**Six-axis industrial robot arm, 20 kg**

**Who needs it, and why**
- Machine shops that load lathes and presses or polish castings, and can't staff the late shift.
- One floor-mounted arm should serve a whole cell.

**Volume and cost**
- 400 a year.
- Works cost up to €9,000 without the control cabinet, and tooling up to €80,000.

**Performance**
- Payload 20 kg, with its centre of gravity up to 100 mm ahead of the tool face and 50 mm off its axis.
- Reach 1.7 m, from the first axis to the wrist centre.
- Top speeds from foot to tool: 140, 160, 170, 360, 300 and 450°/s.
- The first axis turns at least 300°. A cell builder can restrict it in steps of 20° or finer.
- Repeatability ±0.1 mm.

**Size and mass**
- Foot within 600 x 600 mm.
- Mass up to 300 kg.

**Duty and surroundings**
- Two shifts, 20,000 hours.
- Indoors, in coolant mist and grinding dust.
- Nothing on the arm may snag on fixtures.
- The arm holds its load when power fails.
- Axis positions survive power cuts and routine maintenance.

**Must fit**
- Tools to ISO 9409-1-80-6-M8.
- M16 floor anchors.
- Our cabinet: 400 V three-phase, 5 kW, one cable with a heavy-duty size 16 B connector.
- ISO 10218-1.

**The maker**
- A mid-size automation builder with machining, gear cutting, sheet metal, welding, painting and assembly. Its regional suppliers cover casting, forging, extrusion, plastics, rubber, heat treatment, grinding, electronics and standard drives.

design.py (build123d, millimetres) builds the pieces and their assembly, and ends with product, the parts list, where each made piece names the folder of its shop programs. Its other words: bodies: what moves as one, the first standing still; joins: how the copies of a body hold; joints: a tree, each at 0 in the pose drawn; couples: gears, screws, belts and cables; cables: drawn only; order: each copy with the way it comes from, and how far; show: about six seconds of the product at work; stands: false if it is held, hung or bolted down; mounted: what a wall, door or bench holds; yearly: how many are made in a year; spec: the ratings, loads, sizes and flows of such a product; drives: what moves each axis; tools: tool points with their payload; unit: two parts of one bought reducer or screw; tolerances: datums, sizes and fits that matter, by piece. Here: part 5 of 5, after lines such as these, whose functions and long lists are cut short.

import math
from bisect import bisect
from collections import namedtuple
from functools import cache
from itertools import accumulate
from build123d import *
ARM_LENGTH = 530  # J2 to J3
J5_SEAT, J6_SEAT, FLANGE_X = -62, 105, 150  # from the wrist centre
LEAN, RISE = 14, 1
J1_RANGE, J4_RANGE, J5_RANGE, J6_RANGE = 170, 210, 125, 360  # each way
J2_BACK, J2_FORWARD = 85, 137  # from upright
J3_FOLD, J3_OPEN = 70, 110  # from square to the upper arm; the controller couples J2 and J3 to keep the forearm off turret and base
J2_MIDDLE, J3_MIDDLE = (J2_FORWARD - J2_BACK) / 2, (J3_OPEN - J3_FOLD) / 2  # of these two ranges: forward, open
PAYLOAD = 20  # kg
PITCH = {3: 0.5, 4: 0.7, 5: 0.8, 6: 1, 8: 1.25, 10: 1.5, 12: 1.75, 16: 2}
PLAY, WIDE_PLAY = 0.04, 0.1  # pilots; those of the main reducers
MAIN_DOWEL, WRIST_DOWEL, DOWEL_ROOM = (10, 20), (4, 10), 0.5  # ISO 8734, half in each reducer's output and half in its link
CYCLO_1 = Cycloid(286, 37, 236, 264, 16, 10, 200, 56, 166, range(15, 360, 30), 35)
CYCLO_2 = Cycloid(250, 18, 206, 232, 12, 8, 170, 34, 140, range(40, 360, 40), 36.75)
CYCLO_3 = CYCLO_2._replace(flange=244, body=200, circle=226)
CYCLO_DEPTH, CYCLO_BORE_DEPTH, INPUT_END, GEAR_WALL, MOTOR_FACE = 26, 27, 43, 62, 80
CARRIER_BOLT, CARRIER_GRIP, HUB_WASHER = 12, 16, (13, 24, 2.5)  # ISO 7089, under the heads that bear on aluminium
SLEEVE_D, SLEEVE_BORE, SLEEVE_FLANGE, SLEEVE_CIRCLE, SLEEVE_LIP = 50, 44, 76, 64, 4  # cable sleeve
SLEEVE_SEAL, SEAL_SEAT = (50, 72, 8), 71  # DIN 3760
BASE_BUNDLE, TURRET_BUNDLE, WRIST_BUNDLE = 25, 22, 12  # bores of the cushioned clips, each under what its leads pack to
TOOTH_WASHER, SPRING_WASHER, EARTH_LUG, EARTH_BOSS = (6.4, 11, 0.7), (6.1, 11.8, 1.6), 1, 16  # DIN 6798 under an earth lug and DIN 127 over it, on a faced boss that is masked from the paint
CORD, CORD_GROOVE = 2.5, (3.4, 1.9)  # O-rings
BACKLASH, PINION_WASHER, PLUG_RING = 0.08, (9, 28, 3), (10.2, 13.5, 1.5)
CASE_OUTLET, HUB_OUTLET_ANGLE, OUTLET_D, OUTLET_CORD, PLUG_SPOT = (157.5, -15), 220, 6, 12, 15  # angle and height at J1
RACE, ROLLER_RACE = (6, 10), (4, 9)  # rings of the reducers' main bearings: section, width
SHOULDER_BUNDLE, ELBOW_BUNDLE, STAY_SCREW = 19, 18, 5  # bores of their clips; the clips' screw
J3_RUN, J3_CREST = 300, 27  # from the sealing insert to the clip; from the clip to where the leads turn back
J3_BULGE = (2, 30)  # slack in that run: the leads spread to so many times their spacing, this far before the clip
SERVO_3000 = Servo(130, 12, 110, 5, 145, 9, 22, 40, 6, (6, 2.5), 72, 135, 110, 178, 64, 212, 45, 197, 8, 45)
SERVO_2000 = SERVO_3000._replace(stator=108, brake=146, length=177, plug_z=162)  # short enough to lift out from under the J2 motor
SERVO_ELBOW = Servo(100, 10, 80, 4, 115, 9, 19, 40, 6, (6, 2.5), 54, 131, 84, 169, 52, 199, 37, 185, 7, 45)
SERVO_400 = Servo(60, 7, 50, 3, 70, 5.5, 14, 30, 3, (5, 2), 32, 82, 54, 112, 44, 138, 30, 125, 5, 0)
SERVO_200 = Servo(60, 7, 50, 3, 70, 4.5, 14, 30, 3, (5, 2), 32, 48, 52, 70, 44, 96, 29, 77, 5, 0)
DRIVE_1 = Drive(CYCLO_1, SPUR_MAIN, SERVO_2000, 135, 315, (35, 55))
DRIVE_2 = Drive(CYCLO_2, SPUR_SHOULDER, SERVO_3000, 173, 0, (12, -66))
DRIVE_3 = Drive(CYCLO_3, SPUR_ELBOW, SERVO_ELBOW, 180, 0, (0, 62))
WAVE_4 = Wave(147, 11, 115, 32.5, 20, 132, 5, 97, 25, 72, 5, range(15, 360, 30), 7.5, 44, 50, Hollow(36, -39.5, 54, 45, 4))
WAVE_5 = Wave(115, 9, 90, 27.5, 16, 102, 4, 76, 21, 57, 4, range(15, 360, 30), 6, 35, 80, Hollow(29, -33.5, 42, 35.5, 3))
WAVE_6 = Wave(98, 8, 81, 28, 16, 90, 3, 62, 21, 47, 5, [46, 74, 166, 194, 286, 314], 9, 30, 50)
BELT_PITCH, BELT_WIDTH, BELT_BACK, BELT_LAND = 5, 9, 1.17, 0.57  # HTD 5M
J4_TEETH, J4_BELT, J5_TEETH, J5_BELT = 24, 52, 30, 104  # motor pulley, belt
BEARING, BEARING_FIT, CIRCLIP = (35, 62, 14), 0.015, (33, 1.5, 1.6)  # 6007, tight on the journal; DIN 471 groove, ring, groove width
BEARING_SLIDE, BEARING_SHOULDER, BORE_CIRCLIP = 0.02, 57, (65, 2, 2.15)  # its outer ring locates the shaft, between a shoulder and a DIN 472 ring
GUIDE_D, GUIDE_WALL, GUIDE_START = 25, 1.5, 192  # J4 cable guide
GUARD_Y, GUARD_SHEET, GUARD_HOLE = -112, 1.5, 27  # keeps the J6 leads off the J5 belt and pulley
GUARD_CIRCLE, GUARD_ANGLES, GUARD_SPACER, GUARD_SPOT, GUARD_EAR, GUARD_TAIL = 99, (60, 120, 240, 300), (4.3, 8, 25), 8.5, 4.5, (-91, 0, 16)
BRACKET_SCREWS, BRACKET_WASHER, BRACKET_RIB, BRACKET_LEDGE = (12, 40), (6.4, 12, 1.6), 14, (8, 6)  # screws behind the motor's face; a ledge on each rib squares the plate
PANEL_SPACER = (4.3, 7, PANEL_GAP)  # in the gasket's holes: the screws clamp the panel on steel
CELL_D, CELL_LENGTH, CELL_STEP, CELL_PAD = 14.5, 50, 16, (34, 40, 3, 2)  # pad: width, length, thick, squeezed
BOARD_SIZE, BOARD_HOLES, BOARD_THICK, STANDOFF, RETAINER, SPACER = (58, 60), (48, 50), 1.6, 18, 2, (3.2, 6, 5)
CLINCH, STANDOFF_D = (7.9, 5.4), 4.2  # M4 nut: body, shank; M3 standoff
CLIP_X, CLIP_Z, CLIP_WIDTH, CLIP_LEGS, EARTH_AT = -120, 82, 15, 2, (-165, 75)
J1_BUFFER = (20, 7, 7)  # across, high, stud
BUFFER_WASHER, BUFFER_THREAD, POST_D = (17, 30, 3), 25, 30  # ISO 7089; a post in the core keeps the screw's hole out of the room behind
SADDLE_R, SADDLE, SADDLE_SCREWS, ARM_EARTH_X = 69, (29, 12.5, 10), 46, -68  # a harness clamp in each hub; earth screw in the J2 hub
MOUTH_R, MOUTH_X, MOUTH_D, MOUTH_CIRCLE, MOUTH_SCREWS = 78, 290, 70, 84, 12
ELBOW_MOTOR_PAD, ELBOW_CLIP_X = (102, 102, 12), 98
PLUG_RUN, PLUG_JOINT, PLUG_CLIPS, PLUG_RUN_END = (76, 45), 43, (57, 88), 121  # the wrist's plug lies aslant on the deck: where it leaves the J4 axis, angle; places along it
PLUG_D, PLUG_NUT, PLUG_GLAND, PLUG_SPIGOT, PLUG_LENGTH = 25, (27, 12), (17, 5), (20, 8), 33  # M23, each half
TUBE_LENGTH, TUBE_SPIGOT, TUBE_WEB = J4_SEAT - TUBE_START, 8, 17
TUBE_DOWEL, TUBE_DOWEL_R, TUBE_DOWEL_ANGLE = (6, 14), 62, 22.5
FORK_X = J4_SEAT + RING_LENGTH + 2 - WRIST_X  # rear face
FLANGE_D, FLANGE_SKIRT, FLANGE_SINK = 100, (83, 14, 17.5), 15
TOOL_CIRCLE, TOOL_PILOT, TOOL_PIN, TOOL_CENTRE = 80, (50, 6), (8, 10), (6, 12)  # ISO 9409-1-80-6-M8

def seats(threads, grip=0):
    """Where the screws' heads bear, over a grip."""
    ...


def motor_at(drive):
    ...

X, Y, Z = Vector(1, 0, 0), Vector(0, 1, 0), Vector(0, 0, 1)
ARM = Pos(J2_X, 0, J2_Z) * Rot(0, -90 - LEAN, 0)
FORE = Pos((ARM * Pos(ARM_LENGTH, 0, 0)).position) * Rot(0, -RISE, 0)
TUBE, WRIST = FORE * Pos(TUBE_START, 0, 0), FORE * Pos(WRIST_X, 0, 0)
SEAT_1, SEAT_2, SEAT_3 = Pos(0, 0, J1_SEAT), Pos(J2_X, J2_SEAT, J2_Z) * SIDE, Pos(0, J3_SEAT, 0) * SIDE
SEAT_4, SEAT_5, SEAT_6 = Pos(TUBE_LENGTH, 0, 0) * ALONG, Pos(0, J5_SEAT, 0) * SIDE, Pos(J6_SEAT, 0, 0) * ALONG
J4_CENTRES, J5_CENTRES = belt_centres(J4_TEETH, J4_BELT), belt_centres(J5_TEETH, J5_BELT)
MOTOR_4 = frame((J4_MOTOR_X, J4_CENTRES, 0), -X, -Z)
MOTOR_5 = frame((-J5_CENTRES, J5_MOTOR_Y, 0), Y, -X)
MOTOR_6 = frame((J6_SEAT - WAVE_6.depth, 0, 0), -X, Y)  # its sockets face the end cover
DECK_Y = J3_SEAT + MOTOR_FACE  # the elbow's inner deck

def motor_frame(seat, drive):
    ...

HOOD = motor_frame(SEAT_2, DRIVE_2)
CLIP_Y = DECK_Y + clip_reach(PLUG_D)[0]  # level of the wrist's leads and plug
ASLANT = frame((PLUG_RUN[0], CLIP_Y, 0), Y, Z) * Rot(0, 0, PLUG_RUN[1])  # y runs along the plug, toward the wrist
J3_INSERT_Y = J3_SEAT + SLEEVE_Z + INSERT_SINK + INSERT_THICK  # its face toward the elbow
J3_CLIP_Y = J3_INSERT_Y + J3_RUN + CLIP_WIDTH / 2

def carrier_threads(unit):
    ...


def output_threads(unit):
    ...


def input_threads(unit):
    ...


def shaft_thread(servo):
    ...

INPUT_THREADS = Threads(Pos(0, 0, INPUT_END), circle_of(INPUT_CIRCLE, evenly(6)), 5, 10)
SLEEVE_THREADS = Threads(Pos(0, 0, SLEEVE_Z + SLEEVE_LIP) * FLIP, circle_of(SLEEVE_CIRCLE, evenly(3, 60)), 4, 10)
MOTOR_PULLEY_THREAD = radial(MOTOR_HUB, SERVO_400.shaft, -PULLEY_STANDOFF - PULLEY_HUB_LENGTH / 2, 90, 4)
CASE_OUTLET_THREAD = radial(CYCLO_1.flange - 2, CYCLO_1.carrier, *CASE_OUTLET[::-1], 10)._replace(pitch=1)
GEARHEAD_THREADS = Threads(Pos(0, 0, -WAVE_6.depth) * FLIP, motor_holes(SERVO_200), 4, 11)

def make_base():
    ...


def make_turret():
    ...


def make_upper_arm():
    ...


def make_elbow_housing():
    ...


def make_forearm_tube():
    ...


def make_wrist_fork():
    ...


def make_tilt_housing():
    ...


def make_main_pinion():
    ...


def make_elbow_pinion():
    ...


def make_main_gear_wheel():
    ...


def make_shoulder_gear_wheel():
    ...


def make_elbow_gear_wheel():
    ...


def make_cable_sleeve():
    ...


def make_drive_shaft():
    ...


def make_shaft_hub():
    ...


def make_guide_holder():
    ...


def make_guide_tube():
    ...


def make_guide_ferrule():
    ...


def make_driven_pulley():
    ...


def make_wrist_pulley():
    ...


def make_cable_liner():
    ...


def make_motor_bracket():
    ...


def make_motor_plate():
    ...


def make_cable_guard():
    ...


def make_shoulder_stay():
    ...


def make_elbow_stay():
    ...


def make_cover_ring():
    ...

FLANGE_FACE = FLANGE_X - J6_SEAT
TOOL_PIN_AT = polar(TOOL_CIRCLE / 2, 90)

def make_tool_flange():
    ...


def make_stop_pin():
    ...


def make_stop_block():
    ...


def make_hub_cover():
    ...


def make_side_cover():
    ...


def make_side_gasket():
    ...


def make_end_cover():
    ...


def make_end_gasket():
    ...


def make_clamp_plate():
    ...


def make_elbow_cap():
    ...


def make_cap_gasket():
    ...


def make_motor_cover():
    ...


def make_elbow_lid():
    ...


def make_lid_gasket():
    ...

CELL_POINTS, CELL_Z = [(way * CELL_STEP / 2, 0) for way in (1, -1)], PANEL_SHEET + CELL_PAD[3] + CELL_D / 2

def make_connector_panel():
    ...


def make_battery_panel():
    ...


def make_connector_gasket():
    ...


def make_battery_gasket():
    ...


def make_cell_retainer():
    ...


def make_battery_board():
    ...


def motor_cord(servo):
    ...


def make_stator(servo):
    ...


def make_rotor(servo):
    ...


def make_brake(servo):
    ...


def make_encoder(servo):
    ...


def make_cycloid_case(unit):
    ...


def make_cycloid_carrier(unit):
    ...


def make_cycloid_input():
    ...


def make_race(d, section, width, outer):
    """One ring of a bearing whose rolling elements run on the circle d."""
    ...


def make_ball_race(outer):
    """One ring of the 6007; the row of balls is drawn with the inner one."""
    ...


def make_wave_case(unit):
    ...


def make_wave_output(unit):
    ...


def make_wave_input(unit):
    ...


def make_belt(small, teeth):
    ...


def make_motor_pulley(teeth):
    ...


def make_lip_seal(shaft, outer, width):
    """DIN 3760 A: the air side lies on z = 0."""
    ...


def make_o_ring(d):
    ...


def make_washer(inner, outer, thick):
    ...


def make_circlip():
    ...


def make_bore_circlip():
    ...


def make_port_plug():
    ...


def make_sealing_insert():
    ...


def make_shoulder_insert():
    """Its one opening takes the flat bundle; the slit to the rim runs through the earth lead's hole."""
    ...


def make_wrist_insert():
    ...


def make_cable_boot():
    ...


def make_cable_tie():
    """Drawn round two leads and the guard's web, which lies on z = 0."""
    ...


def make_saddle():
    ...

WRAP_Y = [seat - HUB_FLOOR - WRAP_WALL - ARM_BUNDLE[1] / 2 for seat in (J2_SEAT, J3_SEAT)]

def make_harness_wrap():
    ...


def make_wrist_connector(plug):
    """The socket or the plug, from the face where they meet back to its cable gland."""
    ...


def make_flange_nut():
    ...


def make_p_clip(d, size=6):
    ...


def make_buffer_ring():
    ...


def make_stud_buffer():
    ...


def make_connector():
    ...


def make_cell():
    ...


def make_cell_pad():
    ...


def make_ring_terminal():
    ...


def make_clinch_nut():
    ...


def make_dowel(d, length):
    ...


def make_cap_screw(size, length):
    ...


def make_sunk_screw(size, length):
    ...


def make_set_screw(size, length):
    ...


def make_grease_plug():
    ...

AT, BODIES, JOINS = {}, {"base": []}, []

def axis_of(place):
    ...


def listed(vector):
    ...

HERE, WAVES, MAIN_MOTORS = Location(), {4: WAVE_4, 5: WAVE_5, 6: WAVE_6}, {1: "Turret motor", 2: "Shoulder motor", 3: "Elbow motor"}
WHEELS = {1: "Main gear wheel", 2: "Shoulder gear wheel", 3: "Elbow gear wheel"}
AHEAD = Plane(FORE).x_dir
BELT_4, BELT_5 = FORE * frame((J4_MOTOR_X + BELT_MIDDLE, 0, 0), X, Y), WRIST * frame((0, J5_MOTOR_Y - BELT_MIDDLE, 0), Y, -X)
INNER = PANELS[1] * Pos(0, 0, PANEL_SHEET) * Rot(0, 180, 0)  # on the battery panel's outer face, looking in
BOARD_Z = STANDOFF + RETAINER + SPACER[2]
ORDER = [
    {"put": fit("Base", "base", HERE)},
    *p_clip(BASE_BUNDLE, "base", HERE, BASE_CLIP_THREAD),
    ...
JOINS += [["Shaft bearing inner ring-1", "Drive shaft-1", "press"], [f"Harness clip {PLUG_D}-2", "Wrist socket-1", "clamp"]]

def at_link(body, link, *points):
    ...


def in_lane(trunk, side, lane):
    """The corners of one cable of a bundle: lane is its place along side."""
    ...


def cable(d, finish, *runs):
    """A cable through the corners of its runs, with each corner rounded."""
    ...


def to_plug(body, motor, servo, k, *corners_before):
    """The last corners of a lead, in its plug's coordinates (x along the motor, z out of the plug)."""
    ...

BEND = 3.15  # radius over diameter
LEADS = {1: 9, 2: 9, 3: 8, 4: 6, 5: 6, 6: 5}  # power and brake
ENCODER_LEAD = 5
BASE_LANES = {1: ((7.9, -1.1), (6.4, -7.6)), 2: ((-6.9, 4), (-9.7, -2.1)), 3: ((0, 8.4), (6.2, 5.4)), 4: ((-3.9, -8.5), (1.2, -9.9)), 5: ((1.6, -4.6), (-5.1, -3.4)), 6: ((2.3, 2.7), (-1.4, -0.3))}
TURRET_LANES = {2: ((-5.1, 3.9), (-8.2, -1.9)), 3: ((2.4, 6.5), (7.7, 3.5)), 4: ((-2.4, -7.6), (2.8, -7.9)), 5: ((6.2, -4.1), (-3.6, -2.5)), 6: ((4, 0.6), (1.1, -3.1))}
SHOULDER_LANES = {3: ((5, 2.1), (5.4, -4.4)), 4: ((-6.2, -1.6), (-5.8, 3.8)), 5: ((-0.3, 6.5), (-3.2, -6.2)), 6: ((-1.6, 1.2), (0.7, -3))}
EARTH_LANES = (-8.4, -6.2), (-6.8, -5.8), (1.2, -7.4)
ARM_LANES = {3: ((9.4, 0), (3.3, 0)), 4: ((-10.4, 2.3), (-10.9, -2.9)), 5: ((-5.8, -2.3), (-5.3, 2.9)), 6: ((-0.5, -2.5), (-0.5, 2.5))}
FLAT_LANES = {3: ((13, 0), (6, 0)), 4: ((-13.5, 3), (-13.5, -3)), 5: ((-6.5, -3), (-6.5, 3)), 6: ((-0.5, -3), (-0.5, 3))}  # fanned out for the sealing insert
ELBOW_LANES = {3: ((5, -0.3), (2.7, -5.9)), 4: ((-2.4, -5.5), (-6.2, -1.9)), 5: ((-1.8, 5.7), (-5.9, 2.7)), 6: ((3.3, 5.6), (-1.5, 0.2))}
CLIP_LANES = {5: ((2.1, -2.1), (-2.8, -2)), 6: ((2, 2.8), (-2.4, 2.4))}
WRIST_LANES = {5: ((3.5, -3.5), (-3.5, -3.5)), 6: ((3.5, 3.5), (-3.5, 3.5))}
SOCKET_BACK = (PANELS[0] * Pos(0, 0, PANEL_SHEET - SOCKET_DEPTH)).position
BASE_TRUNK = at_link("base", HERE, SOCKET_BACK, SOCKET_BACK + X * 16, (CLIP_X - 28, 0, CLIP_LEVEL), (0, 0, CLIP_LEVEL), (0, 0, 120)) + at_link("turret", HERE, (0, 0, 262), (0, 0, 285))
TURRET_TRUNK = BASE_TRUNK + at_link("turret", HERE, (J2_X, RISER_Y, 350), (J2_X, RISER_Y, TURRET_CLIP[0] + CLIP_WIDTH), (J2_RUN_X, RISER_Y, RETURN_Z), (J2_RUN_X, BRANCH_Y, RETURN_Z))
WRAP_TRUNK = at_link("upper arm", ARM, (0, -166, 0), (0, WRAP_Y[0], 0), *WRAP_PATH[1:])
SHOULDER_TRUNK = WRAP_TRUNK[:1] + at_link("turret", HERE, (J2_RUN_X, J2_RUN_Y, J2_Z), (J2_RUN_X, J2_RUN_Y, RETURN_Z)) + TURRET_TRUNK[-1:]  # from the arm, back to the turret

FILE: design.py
INSERT_TRUNK = WRAP_TRUNK + at_link("upper arm", ARM, (ARM_LENGTH, WRAP_Y[1], 0), (ARM_LENGTH, J3_INSERT_Y, 0))
# the way across the upper arm's flat bundle, as turret and elbow see it with J2 and J3 in the middle of their ranges
SHOULDER_SIDE, ELBOW_SIDE = axis_of(Rot(0, J2_MIDDLE - 90, 0)), axis_of(FORE * Rot(0, J3_MIDDLE - 90, 0))
CREST_Y = J3_CLIP_Y + CLIP_WIDTH / 2 + J3_CREST
LOOP_Z, LOOP_Y, LOOP_LEAN = 46, (96, 60), 12  # the J5 and J6 leads come back down above J3, and step out under the lid to the elbow's first clip
J4_LOOP_X, J4_LOOP_BACK, J4_LOOP_OUT = (4, 12), 50, 46  # the two J4 leads do so below J3: ahead of it, and their reach behind and out of their plugs
LOOP_TRUNK = (at_link("elbow", FORE, (0, CREST_Y, 0), (0, CREST_Y, LOOP_Z), (0, LOOP_Y[0], LOOP_Z))
              + at_link("elbow", FORE * ASLANT, (0, LOOP_LEAN - PLUG_RUN_END, LOOP_Y[1] - CLIP_Y), (0, -PLUG_RUN_END, 0), (0, -PLUG_JOINT - PLUG_LENGTH, 0)))
PLUG_TRUNK = at_link("elbow", FORE * ASLANT, (0, PLUG_LENGTH - PLUG_JOINT, 0), (0, 0, 0)) + at_link("elbow", FORE, (ELBOW_CLIP_X + CLIP_WIDTH, CLIP_Y, 0))
WRIST_TRUNK = at_link("elbow", FORE, (GUIDE_START - 30, 0, 0), (GUIDE_START - 15, 0, 0)) + at_link("fork", WRIST, (FORK_X + 8, 0, 0), (FORK_X + 38, 0, 0))
TIE_Y = GUARD_Y - GUARD_SHEET - ENCODER_LEAD / 2
GUARD_RUN = [(-122, -60), (-122, TIE_Y), (-80, TIE_Y), (-50, -120), (4, -120), (4, -96)]  # of the J6 leads, in plan
TILT_LOOP = [(4, -27), (-38, -27), (-38, 47), (0, 47)]  # slack for J5, round the end of the J6 motor


def lead_kind(j, k):
    return (LEADS[j], "orange plastic") if k == 0 else (ENCODER_LEAD, "green plastic")


def through_turret(base_lane, turret_lane):
    return in_lane(BASE_TRUNK, Y, base_lane) + in_lane(TURRET_TRUNK, Y, turret_lane)[len(BASE_TRUNK):]


def through_shoulder(lane):
    """Up through the clip on the shoulder's stay, and into the straight run to the upper arm."""
    return in_lane(SHOULDER_TRUNK, SHOULDER_SIDE, lane)[-2:0:-1]


def through_elbow(lane):
    """The end of the straight run from the sealing insert: its slack, the clip on the elbow's stay, and the crest beyond."""
    (spread, before), clip = J3_BULGE, J3_INSERT_Y + J3_RUN
    trunk = at_link("elbow", FORE, (0, clip - before, 0), (0, clip, 0), (0, CREST_Y, 0))
    return in_lane(trunk, ELBOW_SIDE, [spread * place for place in lane])[:1] + in_lane(trunk, ELBOW_SIDE, lane)[1:]


def lead(j, k):
    """The power lead (k = 0) or the encoder lead (k = 1) of a motor, from the base; those of J5 and J6 end at the wrist's socket."""
    d, finish = lead_kind(j, k)
    out, side = BEND * LEADS[j] + 1, Plane(ARM).z_dir
    if j == 1:
        return cable(d, finish, in_lane(BASE_TRUNK, Y, BASE_LANES[j][k]), to_plug("turret", motor_frame(SEAT_1, DRIVE_1), SERVO_2000, k, (-70, 0, 42), (0, 0, 42)))
    rising = through_turret(BASE_LANES[j][k], TURRET_LANES[j][k])
    if j == 2:
        return cable(d, finish, rising, to_plug("turret", HOOD, SERVO_3000, k, (0, 0, out)))
    trunk = [*rising, *through_shoulder(SHOULDER_LANES[j][k]), *in_lane(WRAP_TRUNK, side, ARM_LANES[j][k]),
             *in_lane(INSERT_TRUNK, side, FLAT_LANES[j][k])[len(WRAP_TRUNK):], *through_elbow(ELBOW_LANES[j][k])]
    if j == 3:
        crest = CREST_Y - k * LEADS[j] - DECK_Y - SERVO_ELBOW.plug_z  # the encoder lead turns under the power lead
        return cable(d, finish, trunk, to_plug("elbow", FORE * motor_frame(SEAT_3, DRIVE_3), SERVO_ELBOW, k, (crest, 0, out), (0, 0, out)))
    if j == 4:
        return cable(d, finish, trunk, at_link("elbow", FORE, *((J4_LOOP_X[k], y, -LOOP_Z) for y in (CREST_Y, LOOP_Y[0]))),
                     to_plug("elbow", FORE * MOTOR_4, SERVO_400, k, (J4_LOOP_BACK, 0, J4_LOOP_OUT), (0, 0, J4_LOOP_OUT)))
    a, b = CLIP_LANES[j][k]
    return cable(d, finish, trunk, in_lane(LOOP_TRUNK, -AHEAD, (b, -a))[1:])


def wrist_lead(j, k):
    """The same lead of J5 or J6, from the wrist's plug to its motor."""
    (d, finish), up = lead_kind(j, k), Plane(FORE).z_dir
    guided = in_lane(PLUG_TRUNK, up, CLIP_LANES[j][k]) + in_lane(WRIST_TRUNK, up, WRIST_LANES[j][k])
    if j == 5:
        return cable(d, finish, guided, to_plug("fork", WRIST * MOTOR_5, SERVO_400, k, (0, 0, 34)))
    side, socket = (3, -3)[k], (SERVO_200.plug_gap, -SERVO_200.plug_gap)[k]
    return cable(d, finish, guided, at_link("fork", WRIST, (-215, -14, 40 + side), (-150, -27, 39 + side), *((x, y, side) for x, y in GUARD_RUN)),
                 at_link("tilt", WRIST, *((x, y, side if y < 0 else socket) for x, y in TILT_LOOP)), to_plug("tilt", WRIST * MOTOR_6, SERVO_200, 1 - k))


BOARD_PLUGS = {"J1": (-10, -17), "J2": (10, -17), "J3": (0, 17)}  # cells, output
PLUG_TOP = BOARD_Z + BOARD_THICK + 6
CELL_LEADS = [cable(2, "red plastic", at_link("base", INNER, (x, -CELL_LENGTH / 2, CELL_Z), (x, -32, CELL_Z), (x, -32, PLUG_TOP + 8), (*plug, PLUG_TOP + 8), (*plug, PLUG_TOP)))
              for (x, _), plug in zip(CELL_POINTS[::-1], BOARD_PLUGS.values())]
BACKUP_LEAD = cable(5, "grey plastic", at_link("base", INNER, (*BOARD_PLUGS["J3"], PLUG_TOP), (*BOARD_PLUGS["J3"], PLUG_TOP + 18)), at_link("base", HERE, SOCKET_BACK + Vector(26, -32, 8), SOCKET_BACK + Vector(0, -32, 8)))
EARTH_LEAD = cable(4, "#7fb800 plastic", at_link("base", AT["Earth terminal"][0], (22, 0, 3), (34, 0, 3)), at_link("base", HERE, SOCKET_BACK + Vector(12, 32, 8), SOCKET_BACK + Vector(0, 32, 8)))
ARM_EARTH_LEAD = cable(4, "#7fb800 plastic", through_turret(*EARTH_LANES[:2]), through_shoulder(EARTH_LANES[2]),
                       at_link("upper arm", ARM, (-12, -166, 0)), at_link("upper arm", AT["Earth terminal"][1], (-ARM_EARTH_X - 12, 0, 3), (22, 0, 3)))


# ================================================================ the product
def female(*all_threads):
    return [{"male": False, "d": t.size, "pitch": t.pitch or PITCH[t.size], "from": listed(seat.position), "to": listed((seat * Pos(0, 0, -t.depth)).position)} for t in all_threads for seat in seats(t)]


def made(name, material, finish):
    return {name: {"folder": name.lower().replace(" ", "_"), "material": material, "finish": finish}}


def bought(name, what, material, finish, grams, **more):
    return {name: {"bought": what, "material": material, "finish": finish, "grams": grams, **more}}


def servo_entries(name, what, grams, rotor=()):
    what = f"AC servo motor {what}, shaft seal and multi-turn absolute encoder"
    return {**bought(f"{name} stator", what, "aluminium", "black paint", round(0.59 * grams)),
            **bought(f"{name} rotor", what, "steel", "steel", round(0.21 * grams), **({"threads": female(*rotor)} if rotor else {})),
            **bought(f"{name} brake", what, "steel", "black paint", round(0.16 * grams)),
            **bought(f"{name} encoder", what, "aluminium", "dark grey plastic", round(0.04 * grams))}


def cycloid_entries(j, unit, rated, finish, case, carrier, shaft, race):
    what = f"hollow cycloidal reducer {unit.flange}, ratio {unit.ratio}, rated {rated} N m, peak {2.5 * rated:.0f} N m, with two angular contact main bearings and a lip seal between case and carrier"
    return {**bought(f"J{j} reducer case", what, "steel", finish, case, **({"threads": female(CASE_OUTLET_THREAD)} if unit is CYCLO_1 else {})),
            **bought(f"J{j} reducer carrier", what, "steel", finish, carrier, threads=female(carrier_threads(unit), SLEEVE_THREADS)),
            **bought(f"J{j} reducer input", what, "steel", "steel", shaft, threads=female(INPUT_THREADS)),
            **bought(f"J{j} main bearing outer ring", what, "steel", "steel", race), **bought(f"J{j} main bearing inner ring", what, "steel", "steel", race),
            f"J{j} case O-ring": {"bought": f"ORING {unit.body + 5}x{CORD}"}}


def wave_entries(j, what, grams, case=()):
    unit = WAVES[j]
    what = f"strain wave reducer {what}, greased and sealed, with crossed roller bearing"
    return {**bought(f"J{j} strain wave case", what, "steel", "blackened steel", grams[0], **({"threads": female(*case)} if case else {})),
            **bought(f"J{j} strain wave output", what, "steel", "blackened steel", grams[1], threads=female(output_threads(unit))),
            **bought(f"J{j} wave generator", what, "steel", "steel", grams[2], **({"threads": female(input_threads(unit))} if unit.hollow else {})),
            **bought(f"J{j} crossed roller outer ring", what, "steel", "steel", grams[3]), **bought(f"J{j} crossed roller inner ring", what, "steel", "steel", grams[3])}


def screw_entry(name):
    standard = "ISO10642" if "Countersunk" in name else "ISO4026" if "set screw" in name else "ISO4762"
    return {"bought": f"{standard} {name.split()[-1]}", "finish": SCREW_FINISH.get(name, "blackened steel")}


def hinge(name, on, moves, place, span=None):
    return {"name": name, "type": "hinge", "on": on, "moves": moves, "at": listed(place.position), "axis": listed(axis_of(place)), **({"range": list(span)} if span else {})}


RED, BLACK, GREY = "#e8140c paint", "black paint", "dark grey paint"
SCREW_FINISH = {"Screw M8x25": RED, "Screw M16x25": RED, "Countersunk screw M4x12": RED, "Countersunk screw M3x10": GREY, "Earth screw M6x12": "zinc steel"}  # painted ones match the pieces that they hold
WRIST_CONNECTOR = "keyed in-line connector M23 with coupling nut and cable glands: 6 + 2 earth contacts of 8 A, 630 V, and 16 signal contacts"
FOLD = 90 + RISE - LEAN
MAIN_JOINTS = [(1, "turret", SEAT_1, DRIVE_1, "Main", 1), (2, "turret", SEAT_2, DRIVE_2, "Main", 2), (3, "elbow", FORE * SEAT_3, DRIVE_3, "Elbow", 1)]

if __name__ == "__main__":
    assembly = Compound(children=[
        *[at * make_base() for at in AT["Base"]],  # Base
        *[at * make_turret() for at in AT["Turret"]],  # Turret
        *[at * make_upper_arm() for at in AT["Upper arm"]],  # Upper arm
        *[at * make_elbow_housing() for at in AT["Elbow housing"]],  # Elbow housing
        *[at * make_forearm_tube() for at in AT["Forearm tube"]],  # Forearm tube
        *[at * make_wrist_fork() for at in AT["Wrist fork"]],  # Wrist fork
        *[at * make_tilt_housing() for at in AT["Tilt housing"]],  # Tilt housing
        *[at * make_tool_flange() for at in AT["Tool flange"]],  # Tool flange
        *[at * make_main_pinion() for at in AT["Main pinion"]],  # Main pinion
        *[at * make_elbow_pinion() for at in AT["Elbow pinion"]],  # Elbow pinion
        *[at * make_main_gear_wheel() for at in AT["Main gear wheel"]],  # Main gear wheel
        *[at * make_shoulder_gear_wheel() for at in AT["Shoulder gear wheel"]],  # Shoulder gear wheel
        *[at * make_elbow_gear_wheel() for at in AT["Elbow gear wheel"]],  # Elbow gear wheel
        *[at * make_cable_sleeve() for at in AT["Cable sleeve"]],  # Cable sleeve
        *[at * make_drive_shaft() for at in AT["Drive shaft"]],  # Drive shaft
        *[at * make_guide_tube() for at in AT["Guide tube"]],  # Guide tube
        *[at * make_guide_ferrule() for at in AT["Guide ferrule"]],  # Guide ferrule
        *[at * make_guide_holder() for at in AT["Guide holder"]],  # Guide holder
        *[at * make_shaft_hub() for at in AT["Shaft hub"]],  # Shaft hub
        *[at * make_driven_pulley() for at in AT["Driven pulley"]],  # Driven pulley
        *[at * make_wrist_pulley() for at in AT["Wrist pulley"]],  # Wrist pulley
        *[at * make_cable_liner() for at in AT["Cable liner"]],  # Cable liner
        *[at * make_motor_bracket() for at in AT["Motor bracket"]],  # Motor bracket
        *[at * make_motor_plate() for at in AT["Motor plate"]],  # Motor plate
        *[at * make_cable_guard() for at in AT["Cable guard"]],  # Cable guard
        *[at * make_shoulder_stay() for at in AT["Shoulder harness stay"]],  # Shoulder harness stay
        *[at * make_elbow_stay() for at in AT["Elbow harness stay"]],  # Elbow harness stay
        *[at * make_stop_pin() for at in AT["Stop pin"]],  # Stop pin
        *[at * make_stop_block() for at in AT["Stop block"]],  # Stop block
        *[at * make_hub_cover() for at in AT["Hub cover"]],  # Hub cover
        *[at * make_side_cover() for at in AT["Side cover"]],  # Side cover
        *[at * make_side_gasket() for at in AT["Side gasket"]],  # Side gasket
        *[at * make_end_cover() for at in AT["End cover"]],  # End cover
        *[at * make_end_gasket() for at in AT["End gasket"]],  # End gasket
        *[at * make_clamp_plate() for at in AT["Clamp plate"]],  # Clamp plate
        *[at * make_elbow_cap() for at in AT["Elbow cap"]],  # Elbow cap
        *[at * make_cap_gasket() for at in AT["Cap gasket"]],  # Cap gasket
        *[at * make_elbow_lid() for at in AT["Elbow lid"]],  # Elbow lid
        *[at * make_lid_gasket() for at in AT["Lid gasket"]],  # Lid gasket
        *[at * make_connector_panel() for at in AT["Connector panel"]],  # Connector panel
        *[at * make_battery_panel() for at in AT["Battery panel"]],  # Battery panel
        *[at * make_connector_gasket() for at in AT["Connector gasket"]],  # Connector gasket
        *[at * make_battery_gasket() for at in AT["Battery gasket"]],  # Battery gasket
        *[at * make_cell_retainer() for at in AT["Cell retainer"]],  # Cell retainer
        *[at * make_battery_board() for at in AT["Battery board"]],  # Battery board
        *[at * make_cover_ring() for at in AT["J4 cover ring"]],  # J4 cover ring
        *[at * make_motor_cover() for at in AT["J2 motor cover"]],  # J2 motor cover
        *[at * make_stator(SERVO_2000) for at in AT["Turret motor stator"]],  # Turret motor stator
        *[at * make_rotor(SERVO_2000) for at in AT["Turret motor rotor"]],  # Turret motor rotor
        *[at * make_brake(SERVO_2000) for at in AT["Turret motor brake"]],  # Turret motor brake
        *[at * make_encoder(SERVO_2000) for at in AT["Turret motor encoder"]],  # Turret motor encoder
        *[at * make_stator(SERVO_3000) for at in AT["Shoulder motor stator"]],  # Shoulder motor stator
        *[at * make_rotor(SERVO_3000) for at in AT["Shoulder motor rotor"]],  # Shoulder motor rotor
        *[at * make_brake(SERVO_3000) for at in AT["Shoulder motor brake"]],  # Shoulder motor brake
        *[at * make_encoder(SERVO_3000) for at in AT["Shoulder motor encoder"]],  # Shoulder motor encoder
        *[at * make_stator(SERVO_ELBOW) for at in AT["Elbow motor stator"]],  # Elbow motor stator
        *[at * make_rotor(SERVO_ELBOW) for at in AT["Elbow motor rotor"]],  # Elbow motor rotor
        *[at * make_brake(SERVO_ELBOW) for at in AT["Elbow motor brake"]],  # Elbow motor brake
        *[at * make_encoder(SERVO_ELBOW) for at in AT["Elbow motor encoder"]],  # Elbow motor encoder
        *[at * make_stator(SERVO_400) for at in AT["Wrist motor stator"]],  # Wrist motor stator
        *[at * make_rotor(SERVO_400) for at in AT["Wrist motor rotor"]],  # Wrist motor rotor
        *[at * make_brake(SERVO_400) for at in AT["Wrist motor brake"]],  # Wrist motor brake
        *[at * make_encoder(SERVO_400) for at in AT["Wrist motor encoder"]],  # Wrist motor encoder
        *[at * make_stator(SERVO_200) for at in AT["J6 motor stator"]],  # J6 motor stator
        *[at * make_rotor(SERVO_200) for at in AT["J6 motor rotor"]],  # J6 motor rotor
        *[at * make_brake(SERVO_200) for at in AT["J6 motor brake"]],  # J6 motor brake
        *[at * make_encoder(SERVO_200) for at in AT["J6 motor encoder"]],  # J6 motor encoder
        *[at * make_cycloid_case(CYCLO_1) for at in AT["J1 reducer case"]],  # J1 reducer case
        *[at * make_cycloid_carrier(CYCLO_1) for at in AT["J1 reducer carrier"]],  # J1 reducer carrier
        *[at * make_cycloid_input() for at in AT["J1 reducer input"]],  # J1 reducer input
        *[at * make_race(CYCLO_1.carrier, *RACE, True) for at in AT["J1 main bearing outer ring"]],  # J1 main bearing outer ring
        *[at * make_race(CYCLO_1.carrier, *RACE, False) for at in AT["J1 main bearing inner ring"]],  # J1 main bearing inner ring
        *[at * make_o_ring(CYCLO_1.body + 5) for at in AT["J1 case O-ring"]],  # J1 case O-ring
        *[at * make_cycloid_case(CYCLO_2) for at in AT["J2 reducer case"]],  # J2 reducer case
        *[at * make_cycloid_carrier(CYCLO_2) for at in AT["J2 reducer carrier"]],  # J2 reducer carrier
        *[at * make_cycloid_input() for at in AT["J2 reducer input"]],  # J2 reducer input
        *[at * make_race(CYCLO_2.carrier, *RACE, True) for at in AT["J2 main bearing outer ring"]],  # J2 main bearing outer ring
        *[at * make_race(CYCLO_2.carrier, *RACE, False) for at in AT["J2 main bearing inner ring"]],  # J2 main bearing inner ring
        *[at * make_o_ring(CYCLO_2.body + 5) for at in AT["J2 case O-ring"]],  # J2 case O-ring
        *[at * make_cycloid_case(CYCLO_3) for at in AT["J3 reducer case"]],  # J3 reducer case
        *[at * make_cycloid_carrier(CYCLO_3) for at in AT["J3 reducer carrier"]],  # J3 reducer carrier
        *[at * make_cycloid_input() for at in AT["J3 reducer input"]],  # J3 reducer input
        *[at * make_race(CYCLO_3.carrier, *RACE, True) for at in AT["J3 main bearing outer ring"]],  # J3 main bearing outer ring
        *[at * make_race(CYCLO_3.carrier, *RACE, False) for at in AT["J3 main bearing inner ring"]],  # J3 main bearing inner ring
        *[at * make_o_ring(CYCLO_3.body + 5) for at in AT["J3 case O-ring"]],  # J3 case O-ring
        *[at * make_wave_case(WAVE_4) for at in AT["J4 strain wave case"]],  # J4 strain wave case
        *[at * make_wave_output(WAVE_4) for at in AT["J4 strain wave output"]],  # J4 strain wave output
        *[at * make_wave_input(WAVE_4) for at in AT["J4 wave generator"]],  # J4 wave generator
        *[at * make_race(WAVE_4.output, *ROLLER_RACE, True) for at in AT["J4 crossed roller outer ring"]],  # J4 crossed roller outer ring
        *[at * make_race(WAVE_4.output, *ROLLER_RACE, False) for at in AT["J4 crossed roller inner ring"]],  # J4 crossed roller inner ring
        *[at * make_wave_case(WAVE_5) for at in AT["J5 strain wave case"]],  # J5 strain wave case
        *[at * make_wave_output(WAVE_5) for at in AT["J5 strain wave output"]],  # J5 strain wave output
        *[at * make_wave_input(WAVE_5) for at in AT["J5 wave generator"]],  # J5 wave generator
        *[at * make_race(WAVE_5.output, *ROLLER_RACE, True) for at in AT["J5 crossed roller outer ring"]],  # J5 crossed roller outer ring
        *[at * make_race(WAVE_5.output, *ROLLER_RACE, False) for at in AT["J5 crossed roller inner ring"]],  # J5 crossed roller inner ring
        *[at * make_wave_case(WAVE_6) for at in AT["J6 strain wave case"]],  # J6 strain wave case
        *[at * make_wave_output(WAVE_6) for at in AT["J6 strain wave output"]],  # J6 strain wave output
        *[at * make_wave_input(WAVE_6) for at in AT["J6 wave generator"]],  # J6 wave generator
        *[at * make_race(WAVE_6.output, *ROLLER_RACE, True) for at in AT["J6 crossed roller outer ring"]],  # J6 crossed roller outer ring
        *[at * make_race(WAVE_6.output, *ROLLER_RACE, False) for at in AT["J6 crossed roller inner ring"]],  # J6 crossed roller inner ring
        *[at * make_o_ring(motor_cord(SERVO_3000)) for at in AT["Main motor O-ring"]],  # Main motor O-ring
        *[at * make_o_ring(motor_cord(SERVO_ELBOW)) for at in AT["Elbow motor O-ring"]],  # Elbow motor O-ring
        *[at * make_lip_seal(*SLEEVE_SEAL) for at in AT["Sleeve seal"]],  # Sleeve seal
        *[at * make_o_ring(SLEEVE_D) for at in AT["Sleeve O-ring"]],  # Sleeve O-ring
        *[at * make_o_ring(OUTLET_CORD) for at in AT["Outlet O-ring"]],  # Outlet O-ring
        *[at * make_ball_race(True) for at in AT["Shaft bearing outer ring"]],  # Shaft bearing outer ring
        *[at * make_ball_race(False) for at in AT["Shaft bearing inner ring"]],  # Shaft bearing inner ring
        *[at * make_circlip() for at in AT["Shaft circlip"]],  # Shaft circlip
        *[at * make_bore_circlip() for at in AT["Bore circlip"]],  # Bore circlip
        *[at * make_belt(J4_TEETH, J4_BELT) for at in AT["J4 belt"]],  # J4 belt
        *[at * make_belt(J5_TEETH, J5_BELT) for at in AT["J5 belt"]],  # J5 belt
        *[at * make_motor_pulley(J4_TEETH) for at in AT["J4 motor pulley"]],  # J4 motor pulley
        *[at * make_motor_pulley(J5_TEETH) for at in AT["J5 motor pulley"]],  # J5 motor pulley
        *[at * make_washer(*PINION_WASHER) for at in AT["Pinion washer"]],  # Pinion washer
        *[at * make_grease_plug() for at in AT["Grease plug"]],  # Grease plug
        *[at * make_washer(*PLUG_RING) for at in AT["Plug ring"]],  # Plug ring
        *[at * make_buffer_ring() for at in AT["Stop buffer"]],  # Stop buffer
        *[at * make_stud_buffer() for at in AT["J1 buffer"]],  # J1 buffer
        *[at * make_port_plug() for at in AT["Port plug"]],  # Port plug
        *[at * make_sealing_insert() for at in AT["Sealing insert"]],  # Sealing insert
        *[at * make_shoulder_insert() for at in AT["Shoulder insert"]],  # Shoulder insert
        *[at * make_p_clip(BASE_BUNDLE) for at in AT["Harness clip 25"]],  # Harness clip 25
        *[at * make_p_clip(TURRET_BUNDLE) for at in AT["Harness clip 22"]],  # Harness clip 22
        *[at * make_p_clip(SHOULDER_BUNDLE, STAY_SCREW) for at in AT["Harness clip 19"]],  # Harness clip 19
        *[at * make_p_clip(ELBOW_BUNDLE, STAY_SCREW) for at in AT["Harness clip 18"]],  # Harness clip 18
        *[at * make_p_clip(WRIST_BUNDLE) for at in AT["Harness clip 12"]],  # Harness clip 12
        *[at * make_harness_wrap() for at in AT["Harness wrap"]],  # Harness wrap
        *[at * make_wrist_connector(False) for at in AT["Wrist socket"]],  # Wrist socket
        *[at * make_wrist_connector(True) for at in AT["Wrist plug"]],  # Wrist plug
        *[at * make_saddle() for at in AT["Harness saddle"]],  # Harness saddle
        *[at * make_cable_boot() for at in AT["Cable boot"]],  # Cable boot
        *[at * make_cable_tie() for at in AT["Cable tie"]],  # Cable tie
        *[at * make_washer(*GUARD_SPACER) for at in AT["Guard spacer"]],  # Guard spacer
        *[at * make_wrist_insert() for at in AT["Wrist insert"]],  # Wrist insert
        *[at * make_washer(*HUB_WASHER) for at in AT["Hub washer"]],  # Hub washer
        *[at * make_washer(*BRACKET_WASHER) for at in AT["Bracket washer"]],  # Bracket washer
        *[at * make_washer(*BUFFER_WASHER) for at in AT["Buffer washer"]],  # Buffer washer
        *[at * make_washer(*TOOTH_WASHER) for at in AT["Tooth washer"]],  # Tooth washer
        *[at * make_washer(*SPRING_WASHER) for at in AT["Spring washer"]],  # Spring washer
        *[at * make_washer(*PANEL_SPACER) for at in AT["Panel spacer"]],  # Panel spacer
        *[at * make_flange_nut() for at in AT["Flange nut"]],  # Flange nut
        *[at * make_ring_terminal() for at in AT["Earth terminal"]],  # Earth terminal
        *[at * make_connector() for at in AT["Base connector"]],  # Base connector
        *[at * make_cell() for at in AT["Encoder cell"]],  # Encoder cell
        *[at * make_cell_pad() for at in AT["Cell pad"]],  # Cell pad
        *[at * make_washer(*SPACER) for at in AT["Board spacer"]],  # Board spacer
        *[at * make_clinch_nut() for at in AT["Clinch nut"]],  # Clinch nut
        *[at * make_washer(3, STANDOFF_D, STANDOFF) for at in AT["Standoff"]],  # Standoff
        *[at * make_dowel(*TUBE_DOWEL) for at in AT["Tube dowel"]],  # Tube dowel
        *[at * make_dowel(*MAIN_DOWEL) for at in AT["Main dowel"]],  # Main dowel
        *[at * make_dowel(*WRIST_DOWEL) for at in AT["Wrist dowel"]],  # Wrist dowel
        *[at * make_cap_screw(3, 16) for at in AT["Screw M3x16"]],  # Screw M3x16
        *[at * make_cap_screw(4, 10) for at in AT["Screw M4x10"]],  # Screw M4x10
        *[at * make_cap_screw(4, 12) for at in AT["Screw M4x12"]],  # Screw M4x12
        *[at * make_cap_screw(4, 16) for at in AT["Screw M4x16"]],  # Screw M4x16
        *[at * make_cap_screw(4, 20) for at in AT["Screw M4x20"]],  # Screw M4x20
        *[at * make_cap_screw(5, 25) for at in AT["Screw M5x25"]],  # Screw M5x25
        *[at * make_cap_screw(6, 10) for at in AT["Screw M6x10"]],  # Screw M6x10
        *[at * make_cap_screw(6, 12) for at in AT["Earth screw M6x12"]],  # Earth screw M6x12
        *[at * make_cap_screw(6, 30) for at in AT["Screw M6x30"]],  # Screw M6x30
        *[at * make_cap_screw(8, 20) for at in AT["Screw M8x20"]],  # Screw M8x20
        *[at * make_cap_screw(8, 25) for at in AT["Screw M8x25"]],  # Screw M8x25
        *[at * make_cap_screw(8, 30) for at in AT["Screw M8x30"]],  # Screw M8x30
        *[at * make_cap_screw(10, 45) for at in AT["Screw M10x45"]],  # Screw M10x45
        *[at * make_cap_screw(12, 35) for at in AT["Screw M12x35"]],  # Screw M12x35
        *[at * make_cap_screw(16, 25) for at in AT["Screw M16x25"]],  # Screw M16x25
        *[at * make_sunk_screw(3, 10) for at in AT["Countersunk screw M3x10"]],  # Countersunk screw M3x10
        *[at * make_sunk_screw(4, 12) for at in AT["Countersunk screw M4x12"]],  # Countersunk screw M4x12
        *[at * make_cap_screw(3, 12) for at in AT["Thread lock screw M3x12"]],  # Thread lock screw M3x12
        *[at * make_cap_screw(4, 10) for at in AT["Thread lock screw M4x10"]],  # Thread lock screw M4x10
        *[at * make_cap_screw(4, 12) for at in AT["Thread lock screw M4x12"]],  # Thread lock screw M4x12
        *[at * make_cap_screw(4, 16) for at in AT["Thread lock screw M4x16"]],  # Thread lock screw M4x16
        *[at * make_cap_screw(4, 35) for at in AT["Thread lock screw M4x35"]],  # Thread lock screw M4x35
        *[at * make_cap_screw(5, 10) for at in AT["Thread lock screw M5x10"]],  # Thread lock screw M5x10
        *[at * make_cap_screw(5, 16) for at in AT["Thread lock screw M5x16"]],  # Thread lock screw M5x16
        *[at * make_cap_screw(5, 20) for at in AT["Thread lock screw M5x20"]],  # Thread lock screw M5x20
        *[at * make_cap_screw(8, 16) for at in AT["Thread lock screw M8x16"]],  # Thread lock screw M8x16
        *[at * make_set_screw(4, 6) for at in AT["Thread lock set screw M4x6"]],  # Thread lock set screw M4x6
        *[at * make_set_screw(5, 8) for at in AT["Thread lock set screw M5x8"]],  # Thread lock set screw M5x8
        *[at * make_set_screw(6, 10) for at in AT["Thread lock set screw M6x10"]],  # Thread lock set screw M6x10
    ])

product = {
    "name": "Six-axis industrial robot arm",
    "yearly": 400,

    "pieces": {
        **made("Base", "cast iron", BLACK),
        **made("Turret", "ductile iron", RED),
        **made("Upper arm", "aluminium A356", RED),
        **made("Elbow housing", "aluminium A356", RED),
        **made("Forearm tube", "aluminium A356", RED),
        **made("Wrist fork", "aluminium A356", RED),
        **made("Tilt housing", "aluminium A356", BLACK),
        **made("Tool flange", "alloy steel 42CrMo4", "blackened steel"),
        **made("Main pinion", "case-hardening steel 16MnCr5", "steel"),
        **made("Elbow pinion", "case-hardening steel 16MnCr5", "steel"),
        **made("Main gear wheel", "case-hardening steel 16MnCr5", "steel"),
        **made("Shoulder gear wheel", "case-hardening steel 16MnCr5", "steel"),
        **made("Elbow gear wheel", "case-hardening steel 16MnCr5", "steel"),
        **made("Cable sleeve", "steel C45", "blackened steel"),
        **made("Drive shaft", "steel C45", "blackened steel"),
        **made("Guide tube", "stainless steel 304", "stainless steel"),
        **made("Driven pulley", "aluminium 7075-T6", "aluminium"),
        **made("Wrist pulley", "aluminium 7075-T6", "aluminium"),
        **made("Shaft hub", "steel C45", "blackened steel"),
        **made("Guide ferrule", "acetal (POM)", "white plastic"),
        **made("Guide holder", "aluminium 6061-T6", "aluminium"),
        **made("Cable liner", "aluminium 6061-T6", "aluminium"),
        **made("Motor bracket", "aluminium 6061-T6", "aluminium"),
        **made("Motor plate", "mild steel S235", "zinc steel"),
        **made("Cable guard", "steel DC01", "zinc steel"),
        **made("Shoulder harness stay", "mild steel S235", "zinc steel"),
        **made("Elbow harness stay", "mild steel S235", "zinc steel"),
        **made("J4 cover ring", "aluminium 6061-T6", GREY),
        **made("Stop pin", "structural steel S355", RED),
        **made("Stop block", "steel C45", "blackened steel"),
        **made("Hub cover", "aluminium 6061-T6", RED),
        **made("Side cover", "aluminium 6061-T6", GREY),
        **made("Side gasket", "rubber NBR", "black rubber"),
        **made("End cover", "aluminium 6061-T6", BLACK),
        **made("End gasket", "rubber NBR", "black rubber"),
        **made("Clamp plate", "aluminium 6061-T6", GREY),
        **made("Elbow cap", "aluminium 6061-T6", GREY),
        **made("Cap gasket", "rubber NBR", "black rubber"),
        **made("J2 motor cover", "ABS V0", "dark grey plastic"),
        **made("Elbow lid", "aluminium A356", GREY),
        **made("Lid gasket", "rubber NBR", "black rubber"),
        **made("Connector panel", "steel DC01", BLACK),
        **made("Battery panel", "steel DC01", BLACK),
        **made("Connector gasket", "foam", "black rubber"),  # both of closed-cell EPDM
        **made("Battery gasket", "foam", "black rubber"),
        **made("Cell retainer", "acetal (POM)", "white plastic"),  # an insulator, which can't cut the cells' sleeves
        **made("Battery board", "FR4", "green"),
        **servo_entries("Turret motor", "2 kW, 9.55 N m, 2000 rpm (3000 at most), with 24 V brake 13.7 N m", 8400, rotor=[shaft_thread(SERVO_2000)]),
        **servo_entries("Shoulder motor", "3 kW, 9.55 N m, 3000 rpm (5000 at most), with 24 V brake 16 N m", 11500, rotor=[shaft_thread(SERVO_3000)]),
        **servo_entries("Elbow motor", "2 kW, 6.37 N m, 3000 rpm (5000 at most), with 24 V brake 8 N m", 6600, rotor=[shaft_thread(SERVO_ELBOW)]),
        **servo_entries("Wrist motor", "400 W, 1.27 N m, 3000 rpm (6000 at most), with 24 V brake 1.5 N m", 1700),
        **servo_entries("J6 motor", "200 W, 0.64 N m, 3000 rpm (6000 at most), with 24 V brake 1.5 N m", 1300),
        **cycloid_entries(1, CYCLO_1, 1568, BLACK, 10600, 16800, 800, 290),
        **cycloid_entries(2, CYCLO_2, 1176, RED, 5000, 8800, 800, 250),
        **cycloid_entries(3, CYCLO_3, 980, RED, 4400, 8400, 800, 250),
        **wave_entries(4, "size 32, ratio 50, hollow shaft, rated 76 N m, peak 216 N m", (2975, 815, 400, 85)),
        **wave_entries(5, "size 25, ratio 80, hollow shaft, rated 63 N m, peak 137 N m", (1365, 355, 200, 65)),
        **wave_entries(6, "size 20, ratio 50, gearhead, rated 25 N m, peak 69 N m", (900, 340, 190, 55), case=[GEARHEAD_THREADS]),
        "Main motor O-ring": {"bought": f"ORING {motor_cord(SERVO_3000)}x{CORD}"},
        "Elbow motor O-ring": {"bought": f"ORING {motor_cord(SERVO_ELBOW)}x{CORD}"},
        "Sleeve O-ring": {"bought": f"ORING {SLEEVE_D}x{CORD}"},
        "Outlet O-ring": {"bought": f"ORING {OUTLET_CORD}x{CORD}"},
        **bought("Sleeve seal", "rotary shaft seal 50 x 72 x 8, type A, nbr", "rubber", "black rubber", 37),
        **bought("Shaft bearing outer ring", "deep groove ball bearing 6007-2RS, 35 x 62 x 14", "steel", "steel", 95),
        **bought("Shaft bearing inner ring", "deep groove ball bearing 6007-2RS, 35 x 62 x 14", "steel", "steel", 65),
        **bought("Shaft circlip", "shaft circlip DIN 471 35 x 1.5, groove 33 x 1.6", "spring steel", "blackened spring steel", 4, flexible=True),
        **bought("Bore circlip", "bore circlip DIN 472 62 x 2, groove 65 x 2.15", "spring steel", "blackened spring steel", 13, flexible=True),
        **bought("J4 belt", f"timing belt HTD 5M, {BELT_WIDTH} wide, {J4_BELT * BELT_PITCH} long", "rubber", "black rubber", 10),
        **bought("J5 belt", f"timing belt HTD 5M, {BELT_WIDTH} wide, {J5_BELT * BELT_PITCH} long", "rubber", "black rubber", 19),
        **bought("J4 motor pulley", f"timing pulley HTD 5M, {J4_TEETH} teeth, 9 mm belt, bore 14, keyway", "aluminium", "aluminium", 45, threads=female(MOTOR_PULLEY_THREAD)),
        **bought("J5 motor pulley", f"timing pulley HTD 5M, {J5_TEETH} teeth, 9 mm belt, bore 14, keyway", "aluminium", "aluminium", 70, threads=female(MOTOR_PULLEY_THREAD)),
        **bought("Pinion washer", "hardened shaft end washer M8, 9 x 28 x 3, 45 HRC", "steel", "blackened steel", 13),
        **bought("Hub washer", "hardened washer ISO 7089 M12, 24 x 2.5, 300 HV", "steel", "blackened steel", 6),
        "Bracket washer": {"bought": "ISO7089 M6"},
        **bought("Buffer washer", "hardened washer ISO 7089 M16, 30 x 3, 300 HV", "steel", "blackened steel", 11),
        **bought("Tooth washer", "serrated lock washer M6, DIN 6798 A, 6.4 x 11 x 0.7", "spring steel", "zinc steel", 0.3),
        **bought("Spring washer", "spring lock washer M6, DIN 127 B, 6.1 x 11.8 x 1.6", "spring steel", "zinc steel", 1),
        **bought("Panel spacer", "round spacer M4 x 2, bore 4.3, outside 7, steel", "steel", "zinc steel", 0.4),
        **bought("Flange nut", "serrated flange nut DIN 6923 M5", "steel", "zinc steel", 1.8, threads=[{"male": False, "d": 5, "pitch": PITCH[5], "from": [0, 0, 0], "to": [0, 0, 5]}]),
        **bought("Grease plug", "screw plug DIN908 M10x1, steel, hexagon socket 5", "mild steel S235", "zinc steel", 7, threads=[{"male": True, "d": 10, "pitch": 1, "from": [0, 0, 0], "to": [0, 0, -8]}]),
        **bought("Plug ring", "sealing ring DIN 7603 10 x 13.5 x 1.5, copper", "copper", "copper", 0.8),
        **bought("Stop buffer", "polyurethane buffer ring 38 x 24 x 16, 70 Shore D", "rubber", RED, 13),
        **bought("J1 buffer", "rubber stop buffer 20 x 7, stud M6", "rubber", "black rubber", 7, threads=[{"male": True, "d": 6, "pitch": 1, "from": [0, 0, 0], "to": [0, 0, -J1_BUFFER[2]]}]),
        **bought("Sealing insert", "slit sealing insert 44 for eight cables, NBR", "rubber", "black rubber", 9),
        **bought("Shoulder insert", "slit sealing insert 44 for a flat bundle of 27 x 11 and an earth lead, NBR", "rubber", "black rubber", 9),
        **bought("Wrist insert", "slit sealing insert 22 for four cables, NBR", "rubber", "black rubber", 2),
        **bought("Cable boot", "slit cable boot for a hole of 56 and a bundle of 25, NBR", "rubber", "black rubber", 12),
        **bought("Cable tie", "cable tie 3.6 x 140, nylon, 180 N", "PA6", "black plastic", 0.4, flexible=True),
        **bought("Guard spacer", "aluminium round spacer M4 x 25, plain, outside 8", "aluminium", "aluminium", 2.4),
        **bought("Harness saddle", "cushioned saddle clamp 29 x 12.5, two M5 screws", "zinc steel", "zinc steel", 12),
        **bought("Harness wrap", "self-closing woven polyester cable wrap for a bundle of 20, 480 long", "fabric", "black plastic", 20),
        **bought("Port plug", "blanking plug 82, NBR", "rubber", "black rubber", 22),
        **bought("Harness clip 25", "cushioned harness clamp for a bundle of 25, one M6 screw", "zinc steel", "zinc steel", 18),
        **bought("Harness clip 22", "cushioned harness clamp for a bundle of 22, one M6 screw", "zinc steel", "zinc steel", 16),
        **bought("Harness clip 19", "cushioned harness clamp for a bundle of 19, one M5 screw", "zinc steel", "zinc steel", 15),
        **bought("Harness clip 18", "cushioned harness clamp for a bundle of 18, one M5 screw", "zinc steel", "zinc steel", 14),
        **bought("Harness clip 12", "cushioned harness clamp for a bundle of 12, one M6 screw", "zinc steel", "zinc steel", 11),
        **bought("Wrist socket", WRIST_CONNECTOR, "zinc", "nickel", 55),
        **bought("Wrist plug", WRIST_CONNECTOR, "zinc", "nickel", 60),
        **bought("Earth terminal", "crimp ring terminal M6, 4-6 mm2", "copper", "tin", 2),
        **bought("Base connector", "heavy-duty connector, bulkhead housing size 16 B with four keyed contact modules: three of 3 x 40 A + 4 x 10 A, 500 V, and one of 36 x 4 A", "aluminium", "grey paint", 320),
        **bought("Encoder cell", "lithium cell ER14505, 3.6 V, 2.6 Ah, in an insulating sleeve, with lead and plug", "steel", "#6a3d9a plastic", 19),
        **bought("Cell pad", "self-adhesive foam pad 34 x 40 x 3", "foam", "black rubber", 0.6),
        **bought("Board spacer", "round spacer M3 x 5, bore 3.2, outside 6, nylon", "PA6", "white plastic", 0.1),
        "Clinch nut": {"bought": "CLINCH M4"},
        "Standoff": {"bought": f"STANDOFF M3x{STANDOFF}"},
        "Tube dowel": {"bought": f"ISO2338 {TUBE_DOWEL[0]}x{TUBE_DOWEL[1]}"},
        **bought("Main dowel", "hardened dowel pin 10 m6 x 20, steel, ISO 8734", "steel", "steel", 12),
        **bought("Wrist dowel", "hardened dowel pin 4 m6 x 10, steel, ISO 8734", "steel", "steel", 1),
        **{name: screw_entry(name) for name in AT if "screw M" in name or name.startswith("Screw")},
    },
    "bodies": BODIES,
    "joins": JOINS,
    "joints": [
        hinge("J1", "base", "turret", SEAT_1, (-J1_RANGE, J1_RANGE)),
        hinge("J2", "turret", "upper arm", SEAT_2, (LEAN - J2_BACK, LEAN + J2_FORWARD)),
        hinge("J3", "upper arm", "elbow", FORE * SEAT_3, (FOLD - 90 - J3_OPEN, FOLD - 90 + J3_FOLD)),
        hinge("J4", "elbow", "fork", TUBE * SEAT_4, (-J4_RANGE, J4_RANGE)),
        hinge("J5", "fork", "tilt", WRIST * SEAT_5, (-J5_RANGE, J5_RANGE)),
        hinge("J6", "tilt", "flange", WRIST * SEAT_6, (-J6_RANGE, J6_RANGE)),
        *(hinge(f"J{j} input", body, f"J{j} input", seat) for j, body, seat, *_ in MAIN_JOINTS),
        *(hinge(f"J{j} rotor", body, f"J{j} rotor", seat * Pos(*motor_at(drive), MOTOR_FACE)) for j, body, seat, drive, *_ in MAIN_JOINTS),
        hinge("J4 input", "elbow", "J4 input", BELT_4),
        hinge("J4 rotor", "elbow", "J4 rotor", BELT_4 * Pos(J4_CENTRES, 0)),
        hinge("J5 input", "fork", "J5 input", BELT_5),
        hinge("J5 rotor", "fork", "J5 rotor", BELT_5 * Pos(J5_CENTRES, 0)),
        hinge("J6 input", "tilt", "J6 input", WRIST * SEAT_6),
    ],
    "couples": [
        *({"follows": f"J{j} input", "drive": f"J{j}", "ratio": drive.reducer.ratio * (-1 if j == 2 else 1), "between": [f"J{j} reducer input-1", f"J{j} reducer carrier-1"], "unit": True}
          for j, _, _, drive, *_ in MAIN_JOINTS),
        *({"follows": f"J{j} rotor", "drive": f"J{j} input", "ratio": -drive.spur.wheel / drive.spur.pinion, "between": [f"{size} pinion-{n}", f"{WHEELS[j]}-1"]}
          for j, _, _, drive, size, n in MAIN_JOINTS),
        *({"follows": f"J{j} input", "drive": f"J{j}", "ratio": -unit.ratio, "between": [f"J{j} wave generator-1", f"J{j} strain wave output-1"], "unit": True} for j, unit in WAVES.items()),
        *({"follows": f"J{j} rotor", "drive": f"J{j} input", "between": [f"J{j} motor pulley-1", pulley], "belt": f"J{j} belt-1"} for j, pulley in ((4, "Driven pulley-1"), (5, "Wrist pulley-1"))),
    ],
    "drives": [
        {"joint": "J1", "by": ["Turret motor stator-1", "Turret motor rotor-1"], "rated": 950, "peak": 2400, "speed": 140, "brake": True},
        {"joint": "J2", "by": ["Shoulder motor stator-1", "Shoulder motor rotor-1"], "rated": 1170, "peak": 2450, "speed": 160, "brake": True},
        {"joint": "J3", "by": ["Elbow motor stator-1", "Elbow motor rotor-1"], "rated": 745, "peak": 1500, "speed": 170, "brake": True},
        {"joint": "J4", "by": ["Wrist motor stator-1", "Wrist motor rotor-1"], "rated": 65, "peak": 190, "speed": 360, "brake": True},
        {"joint": "J5", "by": ["Wrist motor stator-2", "Wrist motor rotor-2"], "rated": 63, "peak": 137, "speed": 300, "brake": True},
        {"joint": "J6", "by": ["J6 motor stator-1", "J6 motor rotor-1"], "rated": 22, "peak": 65, "speed": 450, "brake": True},
    ],
    "tools": [{"on": "Tool flange-1", "at": listed((WRIST * Pos(FLANGE_X, 0, 0)).position), "payload_kg": PAYLOAD}],
    # Rails, all from the cabinet, which holds their breakers and fuses, through the base connector. It has the phases of J1 to J3 on its nine 40 A contacts,
    # those of J4 to J6 on nine of 10 A, six brake pairs and four wires for each encoder on the 36 of 4 A, and earth and screens on its frame:
    #   400 V three-phase from six servo drives. Peak current and lead: J1 and J2 30 A, 4 x 2.5 mm2; J3 20 A, 4 x 1.5 mm2; J4 and J5 5 A, J6 3 A, 4 x 0.5 mm2.
    #   24 V, 3.5 A from the brake supply, switched by each drive's brake output, on a pair in that motor's power lead.
    #   5 V, 1.2 A from the drives' encoder inputs, with RS-485 data, on each motor's encoder lead.
    #   3.6 V, 0.5 mA from either cell through the battery board's 12-pin plug, whose six pairs join the encoder leads behind the connector.
    # The leads of J5 and J6 part at a keyed plug in the elbow; after it has been pulled, their two turn counts are set again at the zero notches.
    # The stop buttons on cabinet and pendant open the drives' two torque-off channels and the brake supply.
    # Base and upper arm each have an earth lead and screw; the other links are earthed through their motors' power leads.
    "cables": [*(lead(j, k) for j in LEADS for k in (0, 1)), *(wrist_lead(j, k) for j in WRIST_LANES for k in (0, 1)), *CELL_LEADS, BACKUP_LEAD, EARTH_LEAD, ARM_EARTH_LEAD],
    "order": ORDER,
    "show": [
        {"move": {"J1": -60, "J2": 45, "J3": -5, "J5": 50, "J6": 90}, "seconds": 1.2},
        {"move": {"J2": 68, "J3": -10, "J5": 32}, "seconds": 0.7},
        {"move": {"J2": 30, "J3": -5, "J5": 65}, "seconds": 0.7},
        {"move": {"J1": 50, "J2": 35, "J3": -45, "J4": 90, "J5": -60, "J6": -90}, "seconds": 1.4},
        {"move": {"J2": 58, "J3": -62, "J6": -270}, "seconds": 0.8},
        {"move": {"J1": 0, "J2": 0, "J3": 0, "J4": 0, "J5": 0, "J6": 0}, "seconds": 1.4},
    ],
    "tolerances": {"Tool flange": {"general": "ISO 2768-mK", "datums": [[0, -TOOL_CIRCLE / 2, FLANGE_FACE], [TOOL_PILOT[0] / 2, 0, FLANGE_FACE - 3]], "features": [
        {"at": [FLANGE_D / 2, 0, FLANGE_FACE - 3], "size": [-0.054, 0]},  # 100 h8
        {"at": [TOOL_PILOT[0] / 2, 0, FLANGE_FACE - 3], "size": "H7"}, {"at": listed((*TOOL_PIN_AT, FLANGE_FACE - 3)), "size": "H7", "position": 0.1}]},
        "Forearm tube": {"general": "ISO 2768-mK", "datums": [[0, 0, -TUBE_DOWEL_R], [-TUBE_SPIGOT / 2, 0, (MOUTH_D - PLAY) / 2]], "features": [
            {"at": [BEARING[2] / 2, 0, (BEARING[1] + BEARING_SLIDE) / 2], "size": [-BEARING_SLIDE, 0.01], "position": 0.05},  # 62 H7
            {"at": [TUBE_LENGTH - 10, 0, WAVE_4.body / 2], "size": "H8", "position": 0.2}]}},
    "stands": False,
    "mounted": ["Base-1"],
    "spec": {"grams": 230000, "volts": 400, "watts": 5000, "mates": [["Tool flange-1", f"PCD {TOOL_CIRCLE}"]]},
}
